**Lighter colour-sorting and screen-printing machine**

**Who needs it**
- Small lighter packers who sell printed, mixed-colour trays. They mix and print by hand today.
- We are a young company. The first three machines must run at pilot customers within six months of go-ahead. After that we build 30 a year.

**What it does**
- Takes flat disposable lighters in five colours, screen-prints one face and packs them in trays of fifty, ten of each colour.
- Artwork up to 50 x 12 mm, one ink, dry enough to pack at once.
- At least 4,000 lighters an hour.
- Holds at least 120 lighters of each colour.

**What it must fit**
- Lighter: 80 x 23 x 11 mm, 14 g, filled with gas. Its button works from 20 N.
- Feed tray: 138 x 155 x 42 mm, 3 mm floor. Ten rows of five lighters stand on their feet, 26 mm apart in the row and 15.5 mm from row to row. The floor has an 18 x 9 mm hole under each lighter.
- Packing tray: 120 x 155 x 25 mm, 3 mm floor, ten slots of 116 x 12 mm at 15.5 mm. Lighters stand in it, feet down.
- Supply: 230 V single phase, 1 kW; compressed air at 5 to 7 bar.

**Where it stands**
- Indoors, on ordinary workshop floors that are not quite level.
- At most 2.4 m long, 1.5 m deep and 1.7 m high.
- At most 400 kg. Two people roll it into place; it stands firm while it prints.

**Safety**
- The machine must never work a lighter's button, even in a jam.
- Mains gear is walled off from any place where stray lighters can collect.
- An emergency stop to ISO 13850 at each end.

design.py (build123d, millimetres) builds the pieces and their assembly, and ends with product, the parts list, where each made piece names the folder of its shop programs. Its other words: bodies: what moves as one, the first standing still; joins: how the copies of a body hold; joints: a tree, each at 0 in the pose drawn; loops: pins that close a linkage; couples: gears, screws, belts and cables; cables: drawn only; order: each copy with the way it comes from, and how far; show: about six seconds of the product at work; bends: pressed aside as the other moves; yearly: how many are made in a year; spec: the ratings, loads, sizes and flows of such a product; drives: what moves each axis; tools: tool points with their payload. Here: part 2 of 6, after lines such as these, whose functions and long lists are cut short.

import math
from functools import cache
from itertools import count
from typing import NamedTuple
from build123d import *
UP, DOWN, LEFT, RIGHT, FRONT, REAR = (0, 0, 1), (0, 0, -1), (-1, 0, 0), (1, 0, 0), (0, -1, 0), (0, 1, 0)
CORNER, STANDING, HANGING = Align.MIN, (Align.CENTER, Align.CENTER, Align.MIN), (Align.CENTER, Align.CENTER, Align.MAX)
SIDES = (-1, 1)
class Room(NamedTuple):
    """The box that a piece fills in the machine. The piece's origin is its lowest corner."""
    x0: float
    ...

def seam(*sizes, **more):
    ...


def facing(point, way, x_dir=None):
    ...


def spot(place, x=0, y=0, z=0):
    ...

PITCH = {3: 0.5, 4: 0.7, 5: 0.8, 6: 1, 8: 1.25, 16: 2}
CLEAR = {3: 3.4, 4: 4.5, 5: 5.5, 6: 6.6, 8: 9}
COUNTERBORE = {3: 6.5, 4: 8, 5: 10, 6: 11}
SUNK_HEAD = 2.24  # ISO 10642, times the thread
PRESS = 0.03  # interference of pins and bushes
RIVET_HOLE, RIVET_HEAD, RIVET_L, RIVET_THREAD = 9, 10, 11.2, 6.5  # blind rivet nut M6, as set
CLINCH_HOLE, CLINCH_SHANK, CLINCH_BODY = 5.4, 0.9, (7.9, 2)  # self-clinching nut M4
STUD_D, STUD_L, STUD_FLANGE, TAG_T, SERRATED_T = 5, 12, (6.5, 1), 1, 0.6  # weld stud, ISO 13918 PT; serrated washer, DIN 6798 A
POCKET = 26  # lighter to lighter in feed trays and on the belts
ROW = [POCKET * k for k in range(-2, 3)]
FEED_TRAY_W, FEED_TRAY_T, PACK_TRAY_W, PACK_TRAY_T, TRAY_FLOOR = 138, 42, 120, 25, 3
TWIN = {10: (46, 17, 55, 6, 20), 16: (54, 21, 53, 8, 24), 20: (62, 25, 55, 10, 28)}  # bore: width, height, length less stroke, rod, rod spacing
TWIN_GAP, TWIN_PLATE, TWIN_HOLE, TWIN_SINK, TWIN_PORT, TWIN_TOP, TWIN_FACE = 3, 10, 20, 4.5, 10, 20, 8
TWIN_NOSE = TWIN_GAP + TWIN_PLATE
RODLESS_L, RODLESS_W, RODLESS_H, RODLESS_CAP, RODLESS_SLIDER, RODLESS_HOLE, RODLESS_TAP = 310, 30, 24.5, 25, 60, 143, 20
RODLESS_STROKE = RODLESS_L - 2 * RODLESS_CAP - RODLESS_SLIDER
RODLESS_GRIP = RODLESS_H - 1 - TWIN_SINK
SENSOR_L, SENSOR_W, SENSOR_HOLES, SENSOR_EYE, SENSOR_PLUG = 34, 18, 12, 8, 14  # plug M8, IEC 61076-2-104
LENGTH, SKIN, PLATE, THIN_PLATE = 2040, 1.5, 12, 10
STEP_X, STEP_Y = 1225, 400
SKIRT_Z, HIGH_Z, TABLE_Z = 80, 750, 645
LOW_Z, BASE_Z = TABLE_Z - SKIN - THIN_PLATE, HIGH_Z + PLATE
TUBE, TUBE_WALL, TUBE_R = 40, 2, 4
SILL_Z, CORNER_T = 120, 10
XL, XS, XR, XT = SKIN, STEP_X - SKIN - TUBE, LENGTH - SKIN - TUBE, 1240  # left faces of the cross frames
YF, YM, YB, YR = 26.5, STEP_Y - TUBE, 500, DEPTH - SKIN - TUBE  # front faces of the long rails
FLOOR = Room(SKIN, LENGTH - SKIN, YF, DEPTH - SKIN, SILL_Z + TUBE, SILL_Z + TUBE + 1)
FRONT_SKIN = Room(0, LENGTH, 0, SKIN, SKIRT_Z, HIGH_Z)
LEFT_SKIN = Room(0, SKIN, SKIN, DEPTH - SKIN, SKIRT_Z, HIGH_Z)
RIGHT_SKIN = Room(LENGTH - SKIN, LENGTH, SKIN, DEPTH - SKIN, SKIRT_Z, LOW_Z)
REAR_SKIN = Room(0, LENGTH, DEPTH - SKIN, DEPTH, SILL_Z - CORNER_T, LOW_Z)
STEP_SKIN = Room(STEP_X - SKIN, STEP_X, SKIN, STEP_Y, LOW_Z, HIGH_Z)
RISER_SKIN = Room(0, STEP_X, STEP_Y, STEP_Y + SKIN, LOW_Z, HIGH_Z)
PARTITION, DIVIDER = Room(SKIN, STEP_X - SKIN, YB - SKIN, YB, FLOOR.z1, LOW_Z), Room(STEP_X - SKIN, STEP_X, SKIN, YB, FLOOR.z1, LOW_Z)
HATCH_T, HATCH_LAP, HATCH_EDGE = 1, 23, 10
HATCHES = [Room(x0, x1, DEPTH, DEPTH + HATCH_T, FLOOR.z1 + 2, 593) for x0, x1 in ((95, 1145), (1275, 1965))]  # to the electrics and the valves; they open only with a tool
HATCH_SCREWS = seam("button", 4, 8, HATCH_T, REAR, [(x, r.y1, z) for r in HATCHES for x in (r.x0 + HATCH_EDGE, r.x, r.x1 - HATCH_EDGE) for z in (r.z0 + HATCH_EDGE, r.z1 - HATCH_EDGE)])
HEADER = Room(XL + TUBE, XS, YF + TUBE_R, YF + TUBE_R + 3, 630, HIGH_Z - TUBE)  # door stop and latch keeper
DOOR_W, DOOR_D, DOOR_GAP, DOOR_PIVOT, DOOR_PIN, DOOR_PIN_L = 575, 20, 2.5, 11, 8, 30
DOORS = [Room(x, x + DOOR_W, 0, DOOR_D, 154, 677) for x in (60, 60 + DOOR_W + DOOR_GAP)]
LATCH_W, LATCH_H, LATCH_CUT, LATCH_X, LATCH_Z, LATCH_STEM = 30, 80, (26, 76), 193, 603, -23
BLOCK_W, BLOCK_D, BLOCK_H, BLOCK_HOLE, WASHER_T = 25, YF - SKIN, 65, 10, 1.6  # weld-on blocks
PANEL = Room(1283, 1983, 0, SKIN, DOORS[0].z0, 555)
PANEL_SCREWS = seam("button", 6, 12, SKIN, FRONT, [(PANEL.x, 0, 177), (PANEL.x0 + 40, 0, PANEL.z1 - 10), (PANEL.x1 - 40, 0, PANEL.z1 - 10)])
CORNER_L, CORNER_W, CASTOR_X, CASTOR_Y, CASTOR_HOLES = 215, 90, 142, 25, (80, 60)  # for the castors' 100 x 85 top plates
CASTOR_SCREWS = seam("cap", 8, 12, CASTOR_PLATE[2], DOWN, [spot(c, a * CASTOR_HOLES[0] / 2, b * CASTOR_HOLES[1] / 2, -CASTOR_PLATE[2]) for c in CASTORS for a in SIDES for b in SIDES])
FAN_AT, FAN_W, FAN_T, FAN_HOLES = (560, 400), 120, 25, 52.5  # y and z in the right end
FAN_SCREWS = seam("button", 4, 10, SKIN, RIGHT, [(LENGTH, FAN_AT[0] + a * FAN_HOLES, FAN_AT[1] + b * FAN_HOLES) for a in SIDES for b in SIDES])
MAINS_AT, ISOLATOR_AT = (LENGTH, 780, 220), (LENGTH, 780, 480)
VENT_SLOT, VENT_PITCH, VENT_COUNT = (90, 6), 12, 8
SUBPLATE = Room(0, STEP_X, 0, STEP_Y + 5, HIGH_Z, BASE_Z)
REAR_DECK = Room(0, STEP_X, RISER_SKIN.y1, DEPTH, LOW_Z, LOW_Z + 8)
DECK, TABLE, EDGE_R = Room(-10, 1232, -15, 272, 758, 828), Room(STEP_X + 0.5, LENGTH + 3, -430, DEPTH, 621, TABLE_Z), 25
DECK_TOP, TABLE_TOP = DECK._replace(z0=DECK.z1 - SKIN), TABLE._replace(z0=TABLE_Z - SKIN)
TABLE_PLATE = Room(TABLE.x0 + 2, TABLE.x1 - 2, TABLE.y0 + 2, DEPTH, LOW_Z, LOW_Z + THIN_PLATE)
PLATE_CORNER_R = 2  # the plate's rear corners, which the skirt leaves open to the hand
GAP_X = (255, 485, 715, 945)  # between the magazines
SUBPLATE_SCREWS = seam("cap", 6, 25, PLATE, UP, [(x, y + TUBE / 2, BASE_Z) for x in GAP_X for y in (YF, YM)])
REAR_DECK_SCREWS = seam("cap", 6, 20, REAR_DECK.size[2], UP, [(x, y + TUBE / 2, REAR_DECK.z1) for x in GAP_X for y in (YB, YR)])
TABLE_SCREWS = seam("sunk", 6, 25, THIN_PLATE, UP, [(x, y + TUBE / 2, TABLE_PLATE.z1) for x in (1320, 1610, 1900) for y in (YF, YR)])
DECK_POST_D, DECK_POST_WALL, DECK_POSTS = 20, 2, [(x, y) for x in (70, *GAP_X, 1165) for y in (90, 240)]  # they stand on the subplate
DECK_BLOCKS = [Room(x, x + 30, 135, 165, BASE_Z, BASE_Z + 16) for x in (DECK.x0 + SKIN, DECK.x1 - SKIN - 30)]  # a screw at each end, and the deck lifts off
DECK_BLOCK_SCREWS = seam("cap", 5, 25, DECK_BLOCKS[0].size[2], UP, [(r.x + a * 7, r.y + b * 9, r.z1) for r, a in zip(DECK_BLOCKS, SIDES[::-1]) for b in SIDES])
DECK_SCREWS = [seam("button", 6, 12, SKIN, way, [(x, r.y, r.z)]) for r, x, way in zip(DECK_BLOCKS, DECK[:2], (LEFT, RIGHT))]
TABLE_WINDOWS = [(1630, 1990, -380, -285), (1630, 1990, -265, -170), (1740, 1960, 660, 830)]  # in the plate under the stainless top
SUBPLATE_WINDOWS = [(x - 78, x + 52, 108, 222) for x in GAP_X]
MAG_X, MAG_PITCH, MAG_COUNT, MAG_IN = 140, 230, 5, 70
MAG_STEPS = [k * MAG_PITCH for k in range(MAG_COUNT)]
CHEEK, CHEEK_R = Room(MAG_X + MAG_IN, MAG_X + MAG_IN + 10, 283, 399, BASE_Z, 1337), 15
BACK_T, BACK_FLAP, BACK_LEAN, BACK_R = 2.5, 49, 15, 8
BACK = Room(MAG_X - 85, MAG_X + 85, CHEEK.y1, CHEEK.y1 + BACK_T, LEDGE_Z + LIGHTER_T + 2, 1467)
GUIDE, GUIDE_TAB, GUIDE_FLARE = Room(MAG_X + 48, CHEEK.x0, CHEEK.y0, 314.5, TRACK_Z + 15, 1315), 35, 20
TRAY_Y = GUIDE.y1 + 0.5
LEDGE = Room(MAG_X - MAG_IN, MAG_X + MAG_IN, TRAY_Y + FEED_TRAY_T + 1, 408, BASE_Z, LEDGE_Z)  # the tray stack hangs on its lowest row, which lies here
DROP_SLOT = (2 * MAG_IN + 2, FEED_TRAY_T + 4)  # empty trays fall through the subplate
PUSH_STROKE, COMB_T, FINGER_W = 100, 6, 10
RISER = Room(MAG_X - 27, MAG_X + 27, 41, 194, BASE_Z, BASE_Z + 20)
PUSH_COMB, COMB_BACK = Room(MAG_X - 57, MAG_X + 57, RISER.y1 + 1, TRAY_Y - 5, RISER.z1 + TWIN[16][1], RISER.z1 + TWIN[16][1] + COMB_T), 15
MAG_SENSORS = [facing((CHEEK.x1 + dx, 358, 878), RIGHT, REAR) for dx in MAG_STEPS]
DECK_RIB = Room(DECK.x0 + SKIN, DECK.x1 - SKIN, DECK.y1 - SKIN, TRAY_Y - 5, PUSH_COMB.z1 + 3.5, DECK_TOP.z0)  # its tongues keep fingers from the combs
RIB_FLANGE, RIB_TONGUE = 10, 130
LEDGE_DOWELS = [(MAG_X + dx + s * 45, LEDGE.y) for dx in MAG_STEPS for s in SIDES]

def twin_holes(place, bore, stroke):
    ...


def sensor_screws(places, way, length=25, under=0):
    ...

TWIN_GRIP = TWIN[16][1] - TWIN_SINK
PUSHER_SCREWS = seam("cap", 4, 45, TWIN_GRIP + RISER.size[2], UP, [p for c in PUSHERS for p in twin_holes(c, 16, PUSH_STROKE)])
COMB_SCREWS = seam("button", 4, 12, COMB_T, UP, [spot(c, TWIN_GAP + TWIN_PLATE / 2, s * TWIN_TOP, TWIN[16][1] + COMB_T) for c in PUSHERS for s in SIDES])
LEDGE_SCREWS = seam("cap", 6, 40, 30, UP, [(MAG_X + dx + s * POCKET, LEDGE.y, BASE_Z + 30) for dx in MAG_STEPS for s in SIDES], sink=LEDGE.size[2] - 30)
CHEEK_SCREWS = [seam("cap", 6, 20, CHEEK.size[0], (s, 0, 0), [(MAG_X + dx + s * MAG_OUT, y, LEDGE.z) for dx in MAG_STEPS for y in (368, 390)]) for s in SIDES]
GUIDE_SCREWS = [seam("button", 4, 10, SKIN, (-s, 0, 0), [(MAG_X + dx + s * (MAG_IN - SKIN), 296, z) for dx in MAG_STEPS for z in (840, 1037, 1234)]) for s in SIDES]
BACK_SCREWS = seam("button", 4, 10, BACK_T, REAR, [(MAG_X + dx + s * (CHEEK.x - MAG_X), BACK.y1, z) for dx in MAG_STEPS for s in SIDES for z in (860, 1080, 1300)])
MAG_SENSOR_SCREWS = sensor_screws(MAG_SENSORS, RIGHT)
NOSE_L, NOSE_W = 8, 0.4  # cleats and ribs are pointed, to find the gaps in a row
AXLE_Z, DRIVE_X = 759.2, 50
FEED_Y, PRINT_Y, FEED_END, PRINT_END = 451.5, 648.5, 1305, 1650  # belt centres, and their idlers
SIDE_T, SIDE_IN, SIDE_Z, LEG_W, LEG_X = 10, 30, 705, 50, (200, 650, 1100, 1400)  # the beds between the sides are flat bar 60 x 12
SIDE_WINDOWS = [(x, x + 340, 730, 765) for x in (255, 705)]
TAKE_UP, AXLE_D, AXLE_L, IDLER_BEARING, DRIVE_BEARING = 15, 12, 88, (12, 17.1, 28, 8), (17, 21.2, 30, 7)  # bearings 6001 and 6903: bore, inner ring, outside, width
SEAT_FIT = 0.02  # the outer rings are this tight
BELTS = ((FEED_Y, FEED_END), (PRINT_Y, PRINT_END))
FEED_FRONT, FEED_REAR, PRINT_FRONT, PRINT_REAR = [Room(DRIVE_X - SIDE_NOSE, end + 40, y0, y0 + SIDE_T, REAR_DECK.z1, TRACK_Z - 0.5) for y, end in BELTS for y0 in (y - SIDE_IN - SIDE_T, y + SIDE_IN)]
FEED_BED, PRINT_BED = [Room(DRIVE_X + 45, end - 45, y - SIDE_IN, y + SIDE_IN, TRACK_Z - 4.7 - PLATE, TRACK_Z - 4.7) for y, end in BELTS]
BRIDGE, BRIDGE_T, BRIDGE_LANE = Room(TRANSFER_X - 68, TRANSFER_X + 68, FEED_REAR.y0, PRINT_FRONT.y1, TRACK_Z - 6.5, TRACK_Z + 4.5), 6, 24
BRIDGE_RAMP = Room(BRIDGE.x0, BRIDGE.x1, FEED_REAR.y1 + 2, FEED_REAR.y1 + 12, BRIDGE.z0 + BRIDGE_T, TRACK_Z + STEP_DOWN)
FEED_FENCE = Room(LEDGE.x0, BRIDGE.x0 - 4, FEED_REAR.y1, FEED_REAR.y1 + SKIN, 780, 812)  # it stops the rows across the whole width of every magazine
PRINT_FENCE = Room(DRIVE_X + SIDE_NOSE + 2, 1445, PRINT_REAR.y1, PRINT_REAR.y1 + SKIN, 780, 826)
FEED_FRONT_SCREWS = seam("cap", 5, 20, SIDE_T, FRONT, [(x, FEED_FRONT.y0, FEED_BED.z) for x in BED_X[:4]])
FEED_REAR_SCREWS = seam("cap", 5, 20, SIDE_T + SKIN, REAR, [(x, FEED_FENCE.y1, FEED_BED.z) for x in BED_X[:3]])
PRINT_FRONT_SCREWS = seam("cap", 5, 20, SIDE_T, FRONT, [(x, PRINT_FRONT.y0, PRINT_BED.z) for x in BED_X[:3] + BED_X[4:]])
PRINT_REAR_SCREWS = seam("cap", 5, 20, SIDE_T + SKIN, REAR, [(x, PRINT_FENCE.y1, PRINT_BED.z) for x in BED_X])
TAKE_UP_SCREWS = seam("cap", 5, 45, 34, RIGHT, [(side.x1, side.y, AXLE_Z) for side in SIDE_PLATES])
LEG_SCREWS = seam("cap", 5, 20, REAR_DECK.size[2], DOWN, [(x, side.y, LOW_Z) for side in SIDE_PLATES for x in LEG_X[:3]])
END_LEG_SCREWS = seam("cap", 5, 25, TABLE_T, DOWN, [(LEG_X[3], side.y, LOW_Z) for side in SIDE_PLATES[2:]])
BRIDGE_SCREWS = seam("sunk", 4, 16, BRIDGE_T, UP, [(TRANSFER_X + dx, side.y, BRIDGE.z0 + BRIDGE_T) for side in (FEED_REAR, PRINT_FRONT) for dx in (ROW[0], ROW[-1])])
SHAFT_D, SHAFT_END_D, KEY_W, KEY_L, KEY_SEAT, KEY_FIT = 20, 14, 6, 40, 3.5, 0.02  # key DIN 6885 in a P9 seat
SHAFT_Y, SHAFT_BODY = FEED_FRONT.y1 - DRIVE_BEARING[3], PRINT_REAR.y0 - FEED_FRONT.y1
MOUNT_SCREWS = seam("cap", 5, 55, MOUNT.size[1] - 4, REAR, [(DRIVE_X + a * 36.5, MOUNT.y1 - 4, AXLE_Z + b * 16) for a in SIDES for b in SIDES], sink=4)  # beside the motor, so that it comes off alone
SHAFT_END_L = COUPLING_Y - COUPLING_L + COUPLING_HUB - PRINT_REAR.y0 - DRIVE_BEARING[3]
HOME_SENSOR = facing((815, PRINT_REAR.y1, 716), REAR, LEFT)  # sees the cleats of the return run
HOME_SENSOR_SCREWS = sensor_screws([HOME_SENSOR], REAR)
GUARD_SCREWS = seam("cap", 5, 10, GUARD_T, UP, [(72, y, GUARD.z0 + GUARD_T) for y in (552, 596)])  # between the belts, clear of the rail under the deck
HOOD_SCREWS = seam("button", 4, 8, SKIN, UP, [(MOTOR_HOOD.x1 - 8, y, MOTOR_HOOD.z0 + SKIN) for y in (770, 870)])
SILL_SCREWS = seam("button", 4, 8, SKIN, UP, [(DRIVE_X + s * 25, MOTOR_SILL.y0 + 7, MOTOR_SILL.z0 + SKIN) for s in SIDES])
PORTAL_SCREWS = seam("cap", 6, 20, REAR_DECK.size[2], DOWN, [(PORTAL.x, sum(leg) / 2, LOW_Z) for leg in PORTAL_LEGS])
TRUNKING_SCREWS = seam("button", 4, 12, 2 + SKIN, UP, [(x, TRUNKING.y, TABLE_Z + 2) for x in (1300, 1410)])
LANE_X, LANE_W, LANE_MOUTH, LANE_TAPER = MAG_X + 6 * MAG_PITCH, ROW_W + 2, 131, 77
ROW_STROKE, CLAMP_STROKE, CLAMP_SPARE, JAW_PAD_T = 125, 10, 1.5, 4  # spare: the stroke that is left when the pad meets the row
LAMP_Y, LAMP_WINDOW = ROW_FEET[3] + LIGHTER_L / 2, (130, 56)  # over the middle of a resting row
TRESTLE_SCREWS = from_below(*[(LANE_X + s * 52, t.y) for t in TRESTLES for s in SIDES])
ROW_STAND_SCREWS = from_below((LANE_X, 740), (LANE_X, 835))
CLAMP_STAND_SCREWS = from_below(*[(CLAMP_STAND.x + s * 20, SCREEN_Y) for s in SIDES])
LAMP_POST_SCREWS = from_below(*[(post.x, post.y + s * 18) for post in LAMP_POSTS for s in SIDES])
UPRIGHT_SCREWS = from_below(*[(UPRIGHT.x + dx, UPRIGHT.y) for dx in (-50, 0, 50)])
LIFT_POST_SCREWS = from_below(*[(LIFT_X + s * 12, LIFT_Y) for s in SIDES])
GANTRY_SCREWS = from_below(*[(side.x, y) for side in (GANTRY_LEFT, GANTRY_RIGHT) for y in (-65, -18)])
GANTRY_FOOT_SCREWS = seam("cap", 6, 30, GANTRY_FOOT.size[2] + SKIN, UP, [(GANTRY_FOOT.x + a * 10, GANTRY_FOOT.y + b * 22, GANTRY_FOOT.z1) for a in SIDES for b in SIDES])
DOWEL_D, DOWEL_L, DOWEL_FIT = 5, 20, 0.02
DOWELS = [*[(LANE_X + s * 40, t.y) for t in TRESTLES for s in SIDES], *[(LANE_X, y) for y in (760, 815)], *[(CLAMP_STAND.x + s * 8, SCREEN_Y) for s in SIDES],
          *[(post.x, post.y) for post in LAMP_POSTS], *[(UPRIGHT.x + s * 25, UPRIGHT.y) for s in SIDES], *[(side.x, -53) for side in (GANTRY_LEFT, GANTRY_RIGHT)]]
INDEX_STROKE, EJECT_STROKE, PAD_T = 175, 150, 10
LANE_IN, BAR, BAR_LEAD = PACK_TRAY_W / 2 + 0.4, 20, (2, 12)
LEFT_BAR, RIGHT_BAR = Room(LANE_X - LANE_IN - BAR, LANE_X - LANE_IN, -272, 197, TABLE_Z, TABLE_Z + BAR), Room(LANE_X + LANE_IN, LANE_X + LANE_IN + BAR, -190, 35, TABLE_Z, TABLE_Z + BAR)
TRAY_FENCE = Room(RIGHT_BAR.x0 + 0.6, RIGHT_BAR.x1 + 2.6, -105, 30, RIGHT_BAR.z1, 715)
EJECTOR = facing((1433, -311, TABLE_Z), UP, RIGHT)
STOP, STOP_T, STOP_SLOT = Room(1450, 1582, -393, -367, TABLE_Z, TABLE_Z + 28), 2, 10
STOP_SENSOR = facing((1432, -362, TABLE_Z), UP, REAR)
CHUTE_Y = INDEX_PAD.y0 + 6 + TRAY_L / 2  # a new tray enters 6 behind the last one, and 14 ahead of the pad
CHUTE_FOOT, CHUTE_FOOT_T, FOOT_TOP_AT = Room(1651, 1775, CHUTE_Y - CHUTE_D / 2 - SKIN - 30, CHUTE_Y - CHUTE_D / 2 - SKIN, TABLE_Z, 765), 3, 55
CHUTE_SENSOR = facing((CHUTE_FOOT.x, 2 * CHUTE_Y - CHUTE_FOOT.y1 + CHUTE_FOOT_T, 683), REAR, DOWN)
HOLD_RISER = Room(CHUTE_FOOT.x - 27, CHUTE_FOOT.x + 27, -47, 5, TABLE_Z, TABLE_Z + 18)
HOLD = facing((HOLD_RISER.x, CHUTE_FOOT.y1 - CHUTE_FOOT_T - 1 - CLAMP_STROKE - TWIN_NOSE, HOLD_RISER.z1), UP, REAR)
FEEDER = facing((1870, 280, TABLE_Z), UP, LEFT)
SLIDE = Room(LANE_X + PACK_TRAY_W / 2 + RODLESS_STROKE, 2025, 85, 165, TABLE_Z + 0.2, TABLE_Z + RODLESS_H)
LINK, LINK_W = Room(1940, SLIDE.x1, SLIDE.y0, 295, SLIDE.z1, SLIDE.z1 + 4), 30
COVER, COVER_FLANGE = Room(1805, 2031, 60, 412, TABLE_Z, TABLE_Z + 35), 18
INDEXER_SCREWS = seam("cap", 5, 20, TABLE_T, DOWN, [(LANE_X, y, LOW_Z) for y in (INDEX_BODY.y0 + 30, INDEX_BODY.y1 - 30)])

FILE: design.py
FENCE_SCREWS = seam("cap", 5, 30, BAR + 2 * SKIN, UP, [(LANE_X + s * (LANE_IN + 12), TRAY_FENCE.y + dy, TRAY_FENCE.z0 + SKIN) for s in SIDES for dy in (-48, 48)])
BAR_SCREWS = seam("cap", 5, 30, BAR + SKIN, UP, [(LEFT_BAR.x, -250, LEFT_BAR.z1), (LEFT_BAR.x, 170, LEFT_BAR.z1), (RIGHT_BAR.x, -170, RIGHT_BAR.z1)])
EJECTOR_SCREWS = seam("cap", 4, 30, TWIN[20][1] - TWIN_SINK + SKIN, UP, twin_holes(EJECTOR, 20, EJECT_STROKE))
EJECT_PAD_SCREWS = seam("sunk", 4, 16, PAD_T, RIGHT, [spot(EJECTOR, TWIN_NOSE + PAD_T, s * TWIN_FACE, TWIN[20][1] / 2) for s in SIDES])
STOP_SCREWS = seam("cap", 5, 12, STOP_T + SKIN, UP, [(STOP.x + s * 45, STOP.y0 + 10, TABLE_Z + STOP_T) for s in SIDES])
STOP_SENSOR_SCREWS = sensor_screws([STOP_SENSOR], UP, under=SKIN)
CHUTE_SCREWS = seam("cap", 5, 12, CHUTE_FOOT_T + SKIN, UP, [(CHUTE_FOOT.x + a * 43, CHUTE_Y + b * (CHUTE_Y - CHUTE_FOOT.y0 - 10), TABLE_Z + CHUTE_FOOT_T) for a in SIDES for b in SIDES])
CHUTE_SENSOR_SCREWS = sensor_screws([CHUTE_SENSOR], REAR, 22)
HOLD_SCREWS = seam("cap", 4, 45, TWIN_GRIP + HOLD_RISER.size[2] + SKIN, UP, twin_holes(HOLD, 16, CLAMP_STROKE))
FINGER_SCREWS = seam("button", 4, 12, COMB_T, UP, [spot(HOLD, TWIN_GAP + TWIN_PLATE / 2, s * TWIN_TOP, TWIN[16][1] + COMB_T) for s in SIDES])
FEEDER_SCREWS = seam("cap", 4, 30, RODLESS_GRIP + SKIN, UP, [spot(FEEDER, s * RODLESS_HOLE, 0, RODLESS_GRIP) for s in SIDES])
LINK_SCREWS = seam("button", 4, 10, 4, UP, [spot(FEEDER, s * RODLESS_TAP - RODLESS_STROKE / 2, 0, RODLESS_H + 4) for s in SIDES])
SLIDE_SCREWS = seam("button", 4, 16, 4, UP, [(LINK.x1 - LINK_W / 2, SLIDE.y + s * 25, LINK.z1) for s in SIDES])
COVER_SCREWS = seam("button", 4, 12, 2 * SKIN, UP, [(COVER.x + s * 72, y, TABLE_Z + SKIN) for s in SIDES for y in (COVER.y0 + 8, COVER.y1 - 8)])

# ---------------------------------------------------------------- Console
CONSOLE, CONSOLE_T, CONSOLE_KNEE, CONSOLE_LEAN = Room(1729, 1985, -150, -40, 989, 1247), 2, 1055, 11
POST_AT, POST_D, POST_WALL = (CONSOLE.x, -85), 32, 2
FLANGE_W, FLANGE_T, FLANGE_CORNER, FLANGE_BOSS, FLANGE_H, FLANGE_SOCKET, FLANGE_BORE, FLANGE_HOLES = 80, 16, 12, 48, 30, 24, 24, 27
FLANGES = [facing((*POST_AT, TABLE_Z), UP, RIGHT), facing((*POST_AT, CONSOLE.z0), DOWN, RIGHT)]
PANEL_FACE = Pos(CONSOLE.x, CONSOLE.y0, CONSOLE_KNEE) * Rot(90 - CONSOLE_LEAN, 0, 0) * Pos(0, 97, 0)
HMI_BEZEL, HMI_CUT, HMI_GLASS, HMI_RISE = (222, 160, 5), (210, 148), (172, 100), 8
BUTTONS, BUTTON_HOLE = [facing((CONSOLE.x + k * 86, CONSOLE.y0, 1023), FRONT, RIGHT) for k in (-1, 0, 1)], 22.3  # IEC 60947-5-1
EMERGENCY_STOPS = [facing((0, 213, 660), LEFT, FRONT), facing((CONSOLE.x1, -75, 1110), RIGHT, REAR)]  # a mushroom head at each end, ISO 13850; the right one's contacts lie behind the touch panel
FLANGE_SCREWS = seam("cap", 6, 25, FLANGE_T + SKIN, UP, [spot(FLANGES[0], a * FLANGE_HOLES, b * FLANGE_HOLES, FLANGE_T) for a in SIDES for b in SIDES])
CONSOLE_SCREWS = seam("cap", 6, 25, FLANGE_T + CONSOLE_T, DOWN, [spot(FLANGES[1], a * FLANGE_HOLES, b * FLANGE_HOLES, FLANGE_T) for a in SIDES for b in SIDES])
POST_SCREWS = seam("set", 6, 8, 0, REAR, [(POST_AT[0], POST_AT[1] + FLANGE_BOSS / 2, spot(f, z=(FLANGE_T + FLANGE_H) / 2)[2]) for f in FLANGES])
CONSOLE_BACK = Room(CONSOLE.x0 + 2.5, CONSOLE.x1 - 2.5, CONSOLE.y1 - 20, CONSOLE.y1, CONSOLE.z0 + CONSOLE_T, CONSOLE.z1 - CONSOLE_T)
CONSOLE_BACK_SCREWS = [seam("button", 4, 8, CONSOLE_T, way, [(CONSOLE.x + s * 100, CONSOLE.y1 - 12, z) for s in SIDES]) for way, z in ((UP, CONSOLE.z1), (DOWN, CONSOLE.z0))]

# ---------------------------------------------------------------- Controls and air
GEAR_PLATE = Room(150, 1080, PARTITION.y1 + BLOCK_D, PARTITION.y1 + BLOCK_D + 2, 200, 545)  # behind the partition, facing the hatch
GEAR_Y, RUN_Z = GEAR_PLATE.y1, 560  # RUN_Z: the level of the runs in the cabinet
PLATE_SCREWS = seam("cap", 6, 12, 2, REAR, [(x, GEAR_Y, z) for x in (GEAR_PLATE.x0 + 20, GEAR_PLATE.x1 - 20) for z in (GEAR_PLATE.z0 + 20, GEAR_PLATE.z1 - 20)])
DIN_X, DIN_Z, DIN_L, DIN_W, DIN_H = 560, 480, 700, 35, 7.5  # EN 60715 top-hat rail
DIN_SCREWS = seam("button", 4, 8, 1, REAR, [(DIN_X + dx, GEAR_Y + 1, DIN_Z) for dx in (-335, 0, 335)])
ON_RAIL = {"terminals": (320, 150, 50, 45), "PLC": (530, 240, 95, 80), "safety relay": (690, 23, 100, 110), "contactor": (750, 45, 80, 80), "breaker": (820, 36, 80, 70), "supply": (875, 40, 125, 113)}  # x, width, height, depth
ON_PLATE = {"stepper driver": (260, 290, 118, 75, 34), "lamp driver": (520, 290, 215, 115, 30), "servo drive": (690, 285, 45, 160, 150), "filter": (960, 290, 85, 55, 35)}  # x, z, width, height, depth
# The valves are on the divider; shut-off, filter, gauges and regulators are outside, on the right end
ISLAND, AIR_UNIT, REGULATORS = [facing(p, RIGHT, REAR) for p in ((DIVIDER.x1, 260, 400), (LENGTH, 330, 260), (LENGTH, 330, 440))]
LUG_T, LUG_OUT, VALVE_PITCH, VALVE_PORTS, AIR_PITCH, REGULATOR_X = 3, 7, 20, (12, 26), 70, (-75, -25, 25, 75)
THROTTLE_SEAT, THROTTLE_PORT, LAMP_HOSE = (150, -55, 18), (13.16, 1.337, 8), 9  # the port under the island for the lamp's cooling air, ISO 228 G1/4: diameter, pitch, depth
THROTTLE, THROTTLE_FLOW = facing(spot(ISLAND, *THROTTLE_SEAT), DOWN, RIGHT), (THROTTLE_PORT[0], 18, 24, 12, 38, (28, 0, 14))  # its needle valve, sized like the flow controls


def on_plate(x, z):
    return facing((x, GEAR_Y, z), REAR, LEFT)


UNITS = {**{name: (on_plate(x, z), *size) for name, (x, z, *size) in ON_PLATE.items()},
         "valve island": (ISLAND, 340, 110, 62), "air unit": (AIR_UNIT, 200, 130, 60), "regulators": (REGULATORS, 200, 110, 60)}  # place, width, height, depth


def lug_screws(way, *names):
    return seam("cap", 4, 8, LUG_T, way, [spot(place, s * (w / 2 + LUG_OUT), s * (h / 2 - LUG_OUT), LUG_T) for place, w, h, d in map(UNITS.get, names) for s in SIDES])


UNIT_SCREWS, ISLAND_SCREWS, AIR_SCREWS = lug_screws(REAR, *ON_PLATE), lug_screws(RIGHT, "valve island"), lug_screws(RIGHT, "air unit", "regulators")
# Earth studs and the tapped blocks are masked for coating, and a serrated washer lies under each tag
EARTH_SEAT, EARTH_WASHER_T = facing((1120, GEAR_PLATE.y0, 300), REAR, LEFT), 0.7
EARTH_SCREW = seam("cap", 6, 12, EARTH_WASHER_T + TAG_T, REAR, [spot(EARTH_SEAT, z=EARTH_WASHER_T + TAG_T)])
CRATES = [Room(x, x + w, 186, 486, FLOOR.z1, FLOOR.z1 + 300) for x, w in ((60, 400), (515, 400), (960, 200))]  # their rims lie between the magazines
EARTH_STUDS = [facing((DOORS[0].x0 + 70, SKIN, 540), REAR), facing((DOORS[1].x1 - 70, SKIN, 540), REAR), facing((GAP_X[1], 165, DECK_TOP.z0), DOWN), facing((1930, 745, TABLE_TOP.z0), DOWN),
               facing((PANEL.x0 + 60, SKIN, 400), REAR), *[facing((r.x0 + 100, r.y0, 400), FRONT) for r in HATCHES]]

# ---------------------------------------------------------------- Cable ways: x, y and diameter
SUBPLATE_WAYS = [(MAG_X + dx - 42, 118, 20) for dx in MAG_STEPS] + [(MAG_X + dx + 105, 325, 12) for dx in MAG_STEPS]
REAR_DECK_WAYS = [(125, 790, 28), (880, 715, 12), (1040, 570, 20)]
TABLE_WAYS = {"print head": (1303, 386, 36), "tip": (1387, -105, 28), "lamp": (1720, 330, 28), "hold": (1717, -66, 20), "chute": (1690, 250, 12), "tray stop": (1355, -362, 12), "lane": (1400, LAMP_Y, 12),
              "row pusher": (1556, 798, 20), "clamp": (1648, 400, 20), "stroke": (1760, 460, 20), "feeder": (1870, 215, 20), "indexer": (1520, 570, 20)}
SKIN_WAY = 24
FRONT_WAYS = [(x, 574, SKIN_WAY) for x in (TABLE_WAYS["tip"][0], TABLE_WAYS["hold"][0], POST_AT[0])]  # x and z, under the table
PARTITION_WAYS = [(MAG_X + dx + 100, RUN_Z, SKIN_WAY) for dx in MAG_STEPS]  # x and z; only air, 24 V and earth pass
END_WAYS = [(500, 275, SKIN_WAY), (475, 545, SKIN_WAY)]  # y and z in the right end


# ================================================================ Features shared by the pieces
def within(room, point, way, start, end):
    """Whether a screw's line crosses the room between two depths under its head."""
    ends = [[p - w * depth for p, w in zip(point, way)] for depth in (start, end)]
    return all(max(a, b) > room[2 * k] + 0.01 and min(a, b) < room[2 * k + 1] - 0.01 for k, (a, b) in enumerate(zip(*ends)))


def bore(room, points, way, d, depth, start=0):
    """Holes in the piece that fills room, from start to depth under each point."""
    places = [room.at.inverse() * facing(p, way) * Pos(0, 0, -start) for p in points if within(room, p, way, start, depth)]
    if places:
        with Locations(*places):
            Cylinder(d / 2, depth - start, align=HANGING, mode=Mode.SUBTRACT)


def clearance(room, *seams):
    for s in seams:
        bore(room, s.points, s.way, CLEAR[s.d], s.grip)
        if s.sink:
            bore(room, s.points, s.way, COUNTERBORE[s.d], 0, -s.sink)
        heads = [room.at.inverse() * facing(p, s.way) for p in s.points if s.head == "sunk" and within(room, p, s.way, 0, 1)]
        if heads:
            with Locations(*heads):
                Cone(s.d / 2, SUNK_HEAD * s.d / 2, (SUNK_HEAD - 1) * s.d / 2, align=HANGING, mode=Mode.SUBTRACT)


def thread(room, points, way, d, depth, start=0, run_on=2.5):
    """Tapped holes: right through thin work, else blind with the tap drill running on."""
    through = start + abs(Vector(room.size).dot(Vector(way)))
    drilled = depth + run_on * PITCH[d]
    if drilled + d / 2 > through:
        bore(room, points, way, d, through, start)
    else:
        bore(room, points, way, d, depth, start)
        bore(room, [p for p in points if within(room, p, way, start, depth)], way, d - PITCH[d], drilled, start)


def tapped(room, *seams):
    for s in seams:
        thread(room, s.points, s.way, s.d, s.length + 2 * PITCH[s.d], s.grip)


def ways(room, holes):
    for x, y, d in holes:
        bore(room, [(x, y, room.z1)], UP, d, room.size[2])


def clinched(room, t, *seams):
    for s in seams:
        bore(room, s.points, s.way, CLINCH_HOLE, s.grip + t, s.grip)


def ramp(room, slope, low, high):
    """Cuts a lead-in that rises from y = low to y = high."""
    along(room, "X", outline([(low, slope.z0), (high, slope.z1), (low, slope.z1)]), mode=Mode.SUBTRACT)


def dowelled(room, dowels=DOWELS, floor=LOW_Z):
    """Blind reamed holes, with the drill's point. floor: the level that the dowels stand on."""
    d, depth, start, under = DOWEL_D + DOWEL_FIT, DOWEL_L + 3, room.z0 - floor, [(x, y, floor) for x, y in dowels]
    bore(room, under, DOWN, d, depth, start)
    with Locations(*[room.at.inverse() * Pos(*p) * Pos(0, 0, depth) for p in under if within(room, p, DOWN, start, depth)]):
        Cone(d / 2, 0.1, 0.27 * d, align=STANDING, mode=Mode.SUBTRACT)


def sensor_seat(room, place, screws):
    """Two tapped holes, and the hole that the sensor looks through."""
    tapped(room, screws)
    bore(room, [spot(place)], screws.way, SENSOR_EYE, abs(Vector(room.size).dot(Vector(screws.way))))


def cut(room, part_of):
    with Locations(room.at.inverse() * part_of.at):
        Box(*part_of.size, align=CORNER, mode=Mode.SUBTRACT)


def outline(corners):
    """A polygon through (u, v) or (u, v, corner radius)."""
    with BuildSketch() as shape:
        Polygon(*[c[:2] for c in corners], align=None)
        for u, v, r in (c for c in corners if len(c) > 2):
            fillet(shape.vertices().sort_by_distance((u, v, 0))[0], r)
    return shape.sketch


def folded(points, t, r=None):
    """Section of a bent sheet: points run along one face, and the metal lies to their left. A point's third number is its own inside radius."""
    radii, line = [p[2] if len(p) > 2 else r or t for p in points], [Vector(*p[:2]) for p in points]
    runs = [(b - a).normalized() for a, b in zip(line, line[1:])]
    lefts = [Vector(-run.Y, run.X) for run in runs]
    near, far = [tuple(line[0])[:2]], [tuple(line[0] + lefts[0] * t)[:2]]
    for p, r, a, b in zip(line[1:], radii[1:], lefts, lefts[1:]):
        inner, outer = (r + t, r) if a.cross(b).Z > 0 else (r, r + t)
        near.append((p.X, p.Y, inner))
        far.append((*tuple(p + (a + b) * (t / (1 + a.dot(b))))[:2], outer))
    return outline([*near, tuple(line[-1])[:2], tuple(line[-1] + lefts[-1] * t)[:2], *far[::-1]])


def along(room, axis, shape, start=None, end=None, mode=Mode.ADD):
    """Extrudes a sketch through the room, or from start to end. It is drawn in the machine's y and z, x and z, or x and y."""
    k = "XYZ".index(axis)
    start, end = room[2 * k] if start is None else start, room[2 * k + 1] if end is None else end
    plane = (Plane.YZ.offset(start), Plane.XZ.offset(-start), Plane.XY.offset(start))[k]
    extrude(room.at.inverse() * (plane * shape), end - start, dir=(RIGHT, REAR, UP)[k], mode=mode)


def rectangle(u0, u1, v0, v1, r=0):
    return outline([(u, v, r) if r else (u, v) for u, v in ((u0, v0), (u1, v0), (u1, v1), (u0, v1))])


def disc(u, v, d):
    with BuildSketch() as shape:
        with Locations((u, v)):
            Circle(d / 2)
    return shape.sketch


def slot(u, v, length, width, angle=0):
    with BuildSketch() as shape:
        with Locations((u, v)):
            SlotOverall(length, width, rotation=angle)
    return shape.sketch


def comb(x, half, back, root, tip, width):
    """Outline of a bar with five fingers, one for each lighter of a row."""
    corners = [(x + half, root), (x + half, back), (x - half, back), (x - half, root)]
    for dx in ROW:
        left, right = x + max(dx - width / 2, -half), x + min(dx + width / 2, half)
        corners += [(left, root), (left, tip), (right, tip), (right, root)]
    return [c for c in corners if corners.count(c) == 1]


# ================================================================ Cabinet
def post(x, y, top):
    return Room(x, x + TUBE, y, y + TUBE, SILL_Z, top)


def rail(x0, x1, y, top):
    return Room(x0 + TUBE, x1, y, y + TUBE, top - TUBE, top)


def cross(x, y0, y1, top):
    return Room(x, x + TUBE, y0 + TUBE, y1, top - TUBE, top)


TALL_POSTS = [post(x, y, HIGH_Z) for x in (XL, XS) for y in (YF, YM)]
SHORT_POSTS = [post(XL, YR, LOW_Z), post(XS, YR, LOW_Z), post(XR, YF, LOW_Z), post(XR, YR, LOW_Z)]
LONG_SILLS, SHORT_SILLS = [[rail(a, b, y, FLOOR.z0) for y in (YF, YR)] for a, b in ((XL, XS), (XS, XR))]
LONG_RAILS = [rail(XL, XS, y, top) for y, top in ((YF, HIGH_Z), (YM, HIGH_Z), (YB, LOW_Z), (YR, LOW_Z))]
SHORT_RAILS = [rail(XS, XR, y, LOW_Z) for y in (YF, YR)]
FRONT_TIES = [cross(x, YF, YM, top) for top in (FLOOR.z0, HIGH_Z) for x in (XL, XS)]
REAR_TIES = [cross(x, YM, YR, top) for top in (FLOOR.z0, LOW_Z) for x in (XL, XS)]
LONG_TIES = [cross(XR, YF, YR, FLOOR.z0), cross(XR, YF, YR, LOW_Z), cross(XT, YF, YR, LOW_Z)]


def frame_tube(room, axis, *seams):
    across = [v for k, name in enumerate("XYZ") if name != axis for v in room[2 * k:2 * k + 2]]
    with BuildPart() as tube:
        along(room, axis, rectangle(*across, TUBE_R))
        along(room, axis, rectangle(*[v + TUBE_WALL * (1, -1)[k % 2] for k, v in enumerate(across)], TUBE_R - TUBE_WALL), mode=Mode.SUBTRACT)
        for s in seams:
            bore(room, s.points, s.way, RIVET_HOLE, s.length)
            with Locations(*[room.at.inverse() * Pos(*p[:2], room.z1) for p in s.points if within(room, p, s.way, 0, s.length)]):
                Cone(RIVET_HOLE / 2, RIVET_HEAD / 2, (RIVET_HEAD - RIVET_HOLE) / 2, align=HANGING, mode=Mode.SUBTRACT)
    return tube.part


@cache
def make_tall_post():
    return frame_tube(TALL_POSTS[0], "Z")


@cache
def make_short_post():
    return frame_tube(SHORT_POSTS[0], "Z")


@cache
def make_long_sill():
    return frame_tube(LONG_SILLS[0], "X")


@cache
def make_short_sill():
    return frame_tube(SHORT_SILLS[0], "X")


@cache
def make_long_rail():
    return frame_tube(LONG_RAILS[0], "X", SUBPLATE_SCREWS)


@cache
def make_short_rail():
    return frame_tube(SHORT_RAILS[0], "X", TABLE_SCREWS)


@cache
def make_front_tie():
    return frame_tube(FRONT_TIES[0], "Y")


@cache
def make_rear_tie():
    return frame_tube(REAR_TIES[0], "Y")


@cache
def make_long_tie():
    return frame_tube(LONG_TIES[0], "Y")


@cache
def make_corner_plate():
    """Origin on the levelling foot's axis, at half thickness."""
    with BuildPart() as plate:
        with Locations((CORNER_L / 2 - TUBE / 2, CORNER_W / 2 - TUBE / 2)):
            Box(CORNER_L, CORNER_W, CORNER_T)
        Hole(16 / 2)
        with Locations((CASTOR_X, CASTOR_Y)), GridLocations(*CASTOR_HOLES, 2, 2):
            Hole(CASTOR_SCREWS.d / 2)
    return plate.part


@cache
def make_pivot_block():
    with BuildPart() as block:
        with Locations((0, SKIN + BLOCK_D / 2 - DOOR_PIVOT)):
            Box(BLOCK_W, BLOCK_D, BLOCK_H, align=HANGING)
        Hole((DOOR_PIN - PRESS) / 2)
    return block.part


@cache
def make_screw_block():
    """Origin at the mouth of its tapped hole."""
    with BuildPart() as block:
        with Locations((0, BLOCK_HOLE - BLOCK_H / 2)):
            Box(BLOCK_W, BLOCK_H, BLOCK_D, align=HANGING)
        Hole(PANEL_SCREWS.d / 2)
    return block.part


def round_about(tube):
    """The notch that a sheet needs where a tube passes."""
    return Room(*[v + (-1, 1)[k % 2] for k, v in enumerate(tube)])


def make_floor():
    with BuildPart() as floor:
        Box(*FLOOR.size, align=CORNER)
        for p in TALL_POSTS + SHORT_POSTS:
            cut(FLOOR, round_about(p))
    return floor.part


def make_front_skin():
    with BuildPart() as skin:
        along(FRONT_SKIN, "Y", outline([(0, SKIRT_Z), (LENGTH, SKIRT_Z), (LENGTH, LOW_Z), (STEP_X, LOW_Z), (STEP_X, HIGH_Z), (0, HIGH_Z)]))
        for x0, x1, r in ((DOORS[0].x0, DOORS[1].x1, DOORS[0]), (PANEL.x0, PANEL.x1, PANEL)):
            along(FRONT_SKIN, "Y", rectangle(x0 - DOOR_GAP, x1 + DOOR_GAP, r.z0 - DOOR_GAP, r.z1 + DOOR_GAP), mode=Mode.SUBTRACT)
        for hole in FRONT_WAYS:
            along(FRONT_SKIN, "Y", disc(*hole), mode=Mode.SUBTRACT)
    return skin.part


def vents(room):
    for k in range(VENT_COUNT):
        along(room, "X", slot(FAN_AT[0], FAN_AT[1] + (k - (VENT_COUNT - 1) / 2) * VENT_PITCH, *VENT_SLOT), mode=Mode.SUBTRACT)


def make_left_skin():
    r = LEFT_SKIN
    with BuildPart() as skin:
        along(r, "X", outline([(r.y0, r.z0), (r.y1, r.z0), (r.y1, LOW_Z), (STEP_Y, LOW_Z), (STEP_Y, r.z1), (r.y0, r.z1)]))
        vents(r)
        bore(r, [spot(EMERGENCY_STOPS[0])], LEFT, BUTTON_HOLE, SKIN)
    return skin.part


def make_right_skin():
    with BuildPart() as skin:
        Box(*RIGHT_SKIN.size, align=CORNER)
        vents(RIGHT_SKIN)
        clearance(RIGHT_SKIN, FAN_SCREWS)
        clinched(RIGHT_SKIN, SKIN, AIR_SCREWS)
        bore(RIGHT_SKIN, [MAINS_AT, ISOLATOR_AT], RIGHT, BUTTON_HOLE, SKIN)
        for hole in END_WAYS:
            along(RIGHT_SKIN, "X", disc(*hole), mode=Mode.SUBTRACT)
    return skin.part


def make_rear_skin():
    with BuildPart() as skin:
        Box(*REAR_SKIN.size, align=CORNER)
        for r in HATCHES:
            along(REAR_SKIN, "Y", rectangle(r.x0 + HATCH_LAP, r.x1 - HATCH_LAP, r.z0 + HATCH_LAP, r.z1 - HATCH_LAP, 10), mode=Mode.SUBTRACT)
        clinched(REAR_SKIN, SKIN, HATCH_SCREWS)
    return skin.part


def hatch(r):
    with BuildPart() as sheet:
        along(r, "Y", rectangle(r.x0, r.x1, r.z0, r.z1, 5))
        clearance(r, HATCH_SCREWS)
    return sheet.part


def make_gear_hatch():
    return hatch(HATCHES[0])


def make_valve_hatch():
    return hatch(HATCHES[1])


def make_partition():
    with BuildPart() as wall:
        Box(*PARTITION.size, align=CORNER)
        for tie in REAR_TIES[2:]:
            cut(PARTITION, round_about(tie))
        for hole in PARTITION_WAYS:
            along(PARTITION, "Y", disc(*hole), mode=Mode.SUBTRACT)
    return wall.part


def make_divider():
    with BuildPart() as wall:
        Box(*DIVIDER.size, align=CORNER)
        cut(DIVIDER, round_about(SHORT_RAILS[0]))
        clinched(DIVIDER, SKIN, ISLAND_SCREWS)
    return wall.part


def make_step_skin():
    with BuildPart() as skin:
        Box(*STEP_SKIN.size, align=CORNER)
    return skin.part


def make_riser_skin():
    with BuildPart() as skin:
        Box(*RISER_SKIN.size, align=CORNER)
    return skin.part


def make_header():
    with BuildPart() as header:
        Box(*HEADER.size, align=CORNER)
    return header.part


def make_front_panel():
    with BuildPart() as panel:
        Box(*PANEL.size, align=CORNER)
        clearance(PANEL, PANEL_SCREWS)
    return panel.part


@cache
def make_door():
    """A pan with pivot holes at both ends, so that it hangs left or right."""
    r, bend = DOORS[0], 2 * SKIN
    with BuildPart() as door:
        along(r, "Z", folded([(r.x0, r.y1), (r.x0, r.y0), (r.x1, r.y0), (r.x1, r.y1)], SKIN), r.z0 + bend, r.z1 - bend)
        along(r, "X", folded([(r.y1, r.z1), (r.y0, r.z1), (r.y0, r.z0), (r.y1, r.z0)], SKIN), r.x0 + bend, r.x1 - bend)
        for s in SIDES:
            x, (w, h) = r.x + s * LATCH_X, LATCH_CUT
            along(r, "Y", rectangle(x - w / 2, x + w / 2, LATCH_Z - h / 2, LATCH_Z + h / 2), mode=Mode.SUBTRACT)
        bore(r, [(r.x0 + DOOR_PIVOT, DOOR_PIVOT, r.z1), (r.x1 - DOOR_PIVOT, DOOR_PIVOT, r.z1)], UP, DOOR_PIN + 0.3, r.size[2])
    return door.part


# ================================================================ Deck and table
def make_subplate():
    with BuildPart() as plate:
        Box(*SUBPLATE.size, align=CORNER)
        for dx in MAG_STEPS:
            x, y, (w, d) = MAG_X + dx, TRAY_Y + FEED_TRAY_T / 2, DROP_SLOT
            along(SUBPLATE, "Z", rectangle(x - w / 2, x + w / 2, y - d / 2, y + d / 2, 2), mode=Mode.SUBTRACT)
        for window in SUBPLATE_WINDOWS:
            along(SUBPLATE, "Z", rectangle(*window, 15), mode=Mode.SUBTRACT)
        ways(SUBPLATE, [*SUBPLATE_WAYS, *[(*p, DOWEL_D - PRESS) for p in LEDGE_DOWELS]])
        clearance(SUBPLATE, SUBPLATE_SCREWS)
        tapped(SUBPLATE, PUSHER_SCREWS, LEDGE_SCREWS, DECK_BLOCK_SCREWS)
    return plate.part


def make_rear_deck():
    with BuildPart() as plate:
        Box(*REAR_DECK.size, align=CORNER)
        ways(REAR_DECK, REAR_DECK_WAYS)
        clearance(REAR_DECK, REAR_DECK_SCREWS, LEG_SCREWS, PORTAL_SCREWS)
        tapped(REAR_DECK, GUARD_SCREWS, HOOD_SCREWS, SILL_SCREWS)
    return plate.part


def round_fronted(r, radius):
    return outline([(r.x0, r.y0, radius), (r.x1, r.y0, radius), (r.x1, r.y1), (r.x0, r.y1)])


def make_deck_top():
    with BuildPart() as top:
        along(DECK_TOP, "Z", round_fronted(DECK, EDGE_R))
    return top.part


def skirt(r, left_end, *seams):
    with BuildPart() as strip:
        along(r, "Z", folded([(r.x0, left_end), (r.x0, r.y0), (r.x1, r.y0), (r.x1, r.y1)], SKIN, EDGE_R - SKIN), end=r.z1 - SKIN)
        clearance(r, *seams)
    return strip.part


def make_deck_skirt():
    return skirt(DECK, DECK.y1, *DECK_SCREWS)


def make_table_skirt():
    return skirt(TABLE, -1)


@cache
def make_deck_post():
    with BuildPart() as tube:
        Cylinder(DECK_POST_D / 2, DECK_TOP.z0 - BASE_Z, align=STANDING)
        Hole(DECK_POST_D / 2 - DECK_POST_WALL)
    return tube.part


def make_deck_rib():
    """An angle under the deck's rear edge, with a tongue into each magazine."""
    r, root = DECK_RIB, DECK_RIB.y0 + RIB_FLANGE
    with BuildPart() as rib:
        along(r, "X", folded([(r.y0, r.z1), (r.y0, r.z0), (root, r.z0)], SKIN))
        for x in (MAG_X + dx for dx in MAG_STEPS):
            along(r, "Z", outline([(x - RIB_TONGUE / 2, root), (x + RIB_TONGUE / 2, root), (x + RIB_TONGUE / 2, r.y1, 4), (x - RIB_TONGUE / 2, r.y1, 4)]), end=r.z0 + SKIN)
    return rib.part


@cache
def make_deck_block():
    r = DECK_BLOCKS[0]
    with BuildPart() as block:
        Box(*r.size, align=CORNER)
        clearance(r, DECK_BLOCK_SCREWS)
        tapped(r, DECK_SCREWS[0])
    return block.part


UP_THROUGH_TABLE = (END_LEG_SCREWS, TRESTLE_SCREWS, ROW_STAND_SCREWS, CLAMP_STAND_SCREWS, LAMP_POST_SCREWS, UPRIGHT_SCREWS, LIFT_POST_SCREWS, GANTRY_SCREWS, INDEXER_SCREWS)
DOWN_INTO_TABLE = (TRUNKING_SCREWS, GANTRY_FOOT_SCREWS, FENCE_SCREWS, BAR_SCREWS, EJECTOR_SCREWS, STOP_SCREWS, STOP_SENSOR_SCREWS, CHUTE_SCREWS, HOLD_SCREWS, FEEDER_SCREWS, COVER_SCREWS, FLANGE_SCREWS)


def make_table_plate():
    with BuildPart() as plate:
        along(TABLE_PLATE, "Z", round_fronted(TABLE_PLATE, EDGE_R - 2))
        fillet(plate.edges().filter_by(Axis.Z).group_by(Axis.Y)[-1], PLATE_CORNER_R)
        for window in TABLE_WINDOWS:
            along(TABLE_PLATE, "Z", rectangle(*window, 20), mode=Mode.SUBTRACT)
        ways(TABLE_PLATE, [*TABLE_WAYS.values(), (*POST_AT, FLANGE_BORE), *[(*p, DOWEL_D - PRESS) for p in DOWELS]])
        clearance(TABLE_PLATE, TABLE_SCREWS, *UP_THROUGH_TABLE)
        for s in DOWN_INTO_TABLE:
            bore(TABLE_PLATE, s.points, UP, s.d, s.grip + THIN_PLATE, s.grip)
    return plate.part


def make_table_top():
    with BuildPart() as top:
        along(TABLE_TOP, "Z", round_fronted(TABLE, EDGE_R))
        ways(TABLE_TOP, [*TABLE_WAYS.values(), (*POST_AT, FLANGE_BORE + 4), *[(*p, CLEAR[DOWEL_D]) for p in DOWELS]])
        clearance(TABLE_TOP, *UP_THROUGH_TABLE, *DOWN_INTO_TABLE)
    return top.part

# ================================================================ Magazines
@cache
def make_cheek():
    with BuildPart() as cheek:
        Box(*CHEEK.size, align=CORNER)
        fillet(cheek.edges().filter_by(Axis.X).group_by(Axis.Z)[-1].sort_by(Axis.Y)[0], CHEEK_R)
        clearance(CHEEK, CHEEK_SCREWS[1])
        tapped(CHEEK, GUIDE_SCREWS[1], BACK_SCREWS)
        sensor_seat(CHEEK, MAG_SENSORS[0], MAG_SENSOR_SCREWS)
    return cheek.part


@cache
def make_back_plate():
    r, lean = BACK, math.radians(BACK_LEAN)
    with BuildPart() as plate:
        along(r, "X", folded([(r.y0 + BACK_FLAP * math.sin(lean), r.z1 + BACK_FLAP * math.cos(lean)), (r.y0, r.z1), (r.y0, r.z0)], BACK_T))
        fillet([e for e in plate.edges() if abs(e.length - BACK_T) < 0.01 and e.center().Z > r.size[2] + BACK_FLAP / 2], BACK_R)
        clearance(r, BACK_SCREWS)
    return plate.part


@cache
def make_right_guide():
    """An angle whose lip keeps the trays in; the lip's top is flared to lead them."""
    r, flare, knee = GUIDE, math.radians(GUIDE_FLARE), GUIDE.z1 - GUIDE_TAB
    tab = GUIDE_TAB - 7
    with BuildPart() as guide:
        along(r, "Z", folded([(r.x1, r.y0), (r.x1, r.y1), (r.x0, r.y1)], SKIN), end=knee)
        along(r, "X", outline([(r.y0, knee), (r.y1 - 6, knee), (r.y1 - 6, r.z1, 4), (r.y0, r.z1, 4)]), r.x1 - SKIN)
        along(r, "X", folded([(r.y1, knee), (r.y1, knee + 7), (r.y1 - tab * math.sin(flare), knee + 7 + tab * math.cos(flare))], SKIN), end=r.x1 - 6)
        clearance(r, GUIDE_SCREWS[1])
    return guide.part


@cache
def make_left_guide():
    with BuildPart() as guide:
        add(mirror(make_right_guide(), Plane.YZ, mode=Mode.PRIVATE))
    return guide.part


@cache
def make_ledge():
    with BuildPart() as ledge:
        Box(*LEDGE.size, align=CORNER)
        clearance(LEDGE, LEDGE_SCREWS)
        tapped(LEDGE, *CHEEK_SCREWS)
        dowelled(LEDGE, LEDGE_DOWELS, HIGH_Z)
    return ledge.part


@cache
def make_riser():
    with BuildPart() as riser:
        Box(*RISER.size, align=CORNER)
        clearance(RISER, PUSHER_SCREWS)
    return riser.part


@cache
def make_push_comb():
    r = PUSH_COMB
    with BuildPart() as pusher:
        along(r, "Z", outline(comb(r.x, r.size[0] / 2, r.y0, r.y0 + COMB_BACK, r.y1, FINGER_W)))
        clearance(r, COMB_SCREWS)
    return pusher.part


# ================================================================ Conveyors
def side_plate(r, end, screws, notch=False, bearing=None):
    """A conveyor side on its legs. bearing: the face that holds a bearing of the drive shaft."""
    corners = [(r.x0, SIDE_Z, 5)]
    for x in (x for x in LEG_X if x < r.x1):
        foot = TABLE_Z if x > STEP_X else r.z0
        corners += [(x - LEG_W / 2, SIDE_Z, 8), (x - LEG_W / 2, foot), (x + LEG_W / 2, foot), (x + LEG_W / 2, SIDE_Z, 8)]
    with BuildPart() as side:
        along(r, "Y", outline([*corners, (r.x1, SIDE_Z, 5), (r.x1, r.z1, 12), (r.x0, r.z1, 25)]))
        along(r, "Y", slot(end, AXLE_Z, 2 * TAKE_UP + AXLE_D, AXLE_D + 0.3), mode=Mode.SUBTRACT)
        along(r, "Y", disc(DRIVE_X, AXLE_Z, 26), mode=Mode.SUBTRACT)
        for window in SIDE_WINDOWS * (r != PRINT_REAR):  # the outer side stays shut
            along(r, "Y", rectangle(*window, 10), mode=Mode.SUBTRACT)
        if bearing:
            bore(r, [(DRIVE_X, r.y + bearing[1] * SIDE_T / 2, AXLE_Z)], bearing, DRIVE_BEARING[2] - SEAT_FIT, DRIVE_BEARING[3])
        if notch:
            cut(r, Room(BRIDGE.x0 - 0.3, BRIDGE.x1 + 0.3, r.y0, r.y1, BRIDGE.z0, r.z1))
            tapped(r, BRIDGE_SCREWS)
        clearance(r, screws, TAKE_UP_SCREWS)
        tapped(r, LEG_SCREWS, END_LEG_SCREWS, MOUNT_SCREWS)
        if r == PRINT_REAR:
            sensor_seat(r, HOME_SENSOR, HOME_SENSOR_SCREWS)
    return side.part


def make_feed_front_side():
    return side_plate(FEED_FRONT, FEED_END, FEED_FRONT_SCREWS, bearing=REAR)


def make_feed_rear_side():
    return side_plate(FEED_REAR, FEED_END, FEED_REAR_SCREWS, notch=True)


def make_print_front_side():
    return side_plate(PRINT_FRONT, PRINT_END, PRINT_FRONT_SCREWS, notch=True)


def make_print_rear_side():
    return side_plate(PRINT_REAR, PRINT_END, PRINT_REAR_SCREWS, bearing=FRONT)


def make_feed_bed():
    with BuildPart() as bed:
        Box(*FEED_BED.size, align=CORNER)
        tapped(FEED_BED, FEED_FRONT_SCREWS, FEED_REAR_SCREWS)
    return bed.part


def make_print_bed():
    with BuildPart() as bed:
        Box(*PRINT_BED.size, align=CORNER)
        tapped(PRINT_BED, PRINT_FRONT_SCREWS, PRINT_REAR_SCREWS)
    return bed.part


def belt_fence(r, screws):
    with BuildPart() as fence:
        along(r, "Y", rectangle(r.x0, r.x1, r.z0, r.z1, 3))
        clearance(r, screws)
    return fence.part


def make_feed_fence():
    return belt_fence(FEED_FENCE, FEED_REAR_SCREWS)


def make_print_fence():
    return belt_fence(PRINT_FENCE, PRINT_REAR_SCREWS)


def make_bridge(ramped=True):
    """Five lanes between the belts, a little above them; its ends lie flush in the conveyor sides."""
    r, slope, half, mouth = BRIDGE, BRIDGE_RAMP, BRIDGE_LANE / 2, (POCKET - NOSE_W) / 2
    start = slope.y1 + 1
    with BuildPart() as bridge:
        Box(*r.size, align=CORNER)
        cut(r, r._replace(y1=slope.y0, z0=slope.z0))
        cut(r, r._replace(y0=PRINT_FRONT.y0 - 3, z0=slope.z0))
        cut(r, r._replace(y1=start, z0=slope.z1))
        for x in (r.x + dx for dx in ROW):
            along(r, "Z", outline([(x + s * w, y) for s in SIDES for w, y in ((mouth, start), (half, start + NOSE_L), (half, r.y1))[::s]]), slope.z1, mode=Mode.SUBTRACT)
        if ramped:
            ramp(r, slope, slope.y0, slope.y1)
        clearance(r, BRIDGE_SCREWS)
    return bridge.part


def make_drive_shaft():
    """Along z from its front end; the keyways face +x."""
    journal, width = DRIVE_BEARING[0], DRIVE_BEARING[3]
    with BuildPart() as shaft:
        Cylinder(SHAFT_END_D / 2, 2 * width + SHAFT_BODY + SHAFT_END_L, align=STANDING)
        Cylinder(journal / 2, 2 * width + SHAFT_BODY, align=STANDING)
        with Locations((0, 0, width)):
            Cylinder(SHAFT_D / 2, SHAFT_BODY, align=STANDING)
        ends = shaft.edges().filter_by(GeomType.CIRCLE).sort_by(Axis.Z)
        chamfer([ends[0], ends[-1]], 0.5)
        with BuildSketch(Plane.YZ.offset(SHAFT_D / 2 - KEY_SEAT)):
            with Locations(*[(0, y - SHAFT_Y) for y, end in BELTS]):
                SlotOverall(KEY_L, KEY_W - KEY_FIT, rotation=90)
        extrude(amount=KEY_W, mode=Mode.SUBTRACT)
    return shaft.part


@cache
def make_idler_axle():
    with BuildPart() as axle:
        Cylinder(AXLE_D / 2, AXLE_L)
        chamfer(axle.edges().filter_by(GeomType.CIRCLE), 0.5)
        with Locations(*[Location((0, 0, s * (SIDE_IN + SIDE_T / 2)), (0, 90, 0)) for s in SIDES]):
            Hole(TAKE_UP_SCREWS.d / 2)
    return axle.part
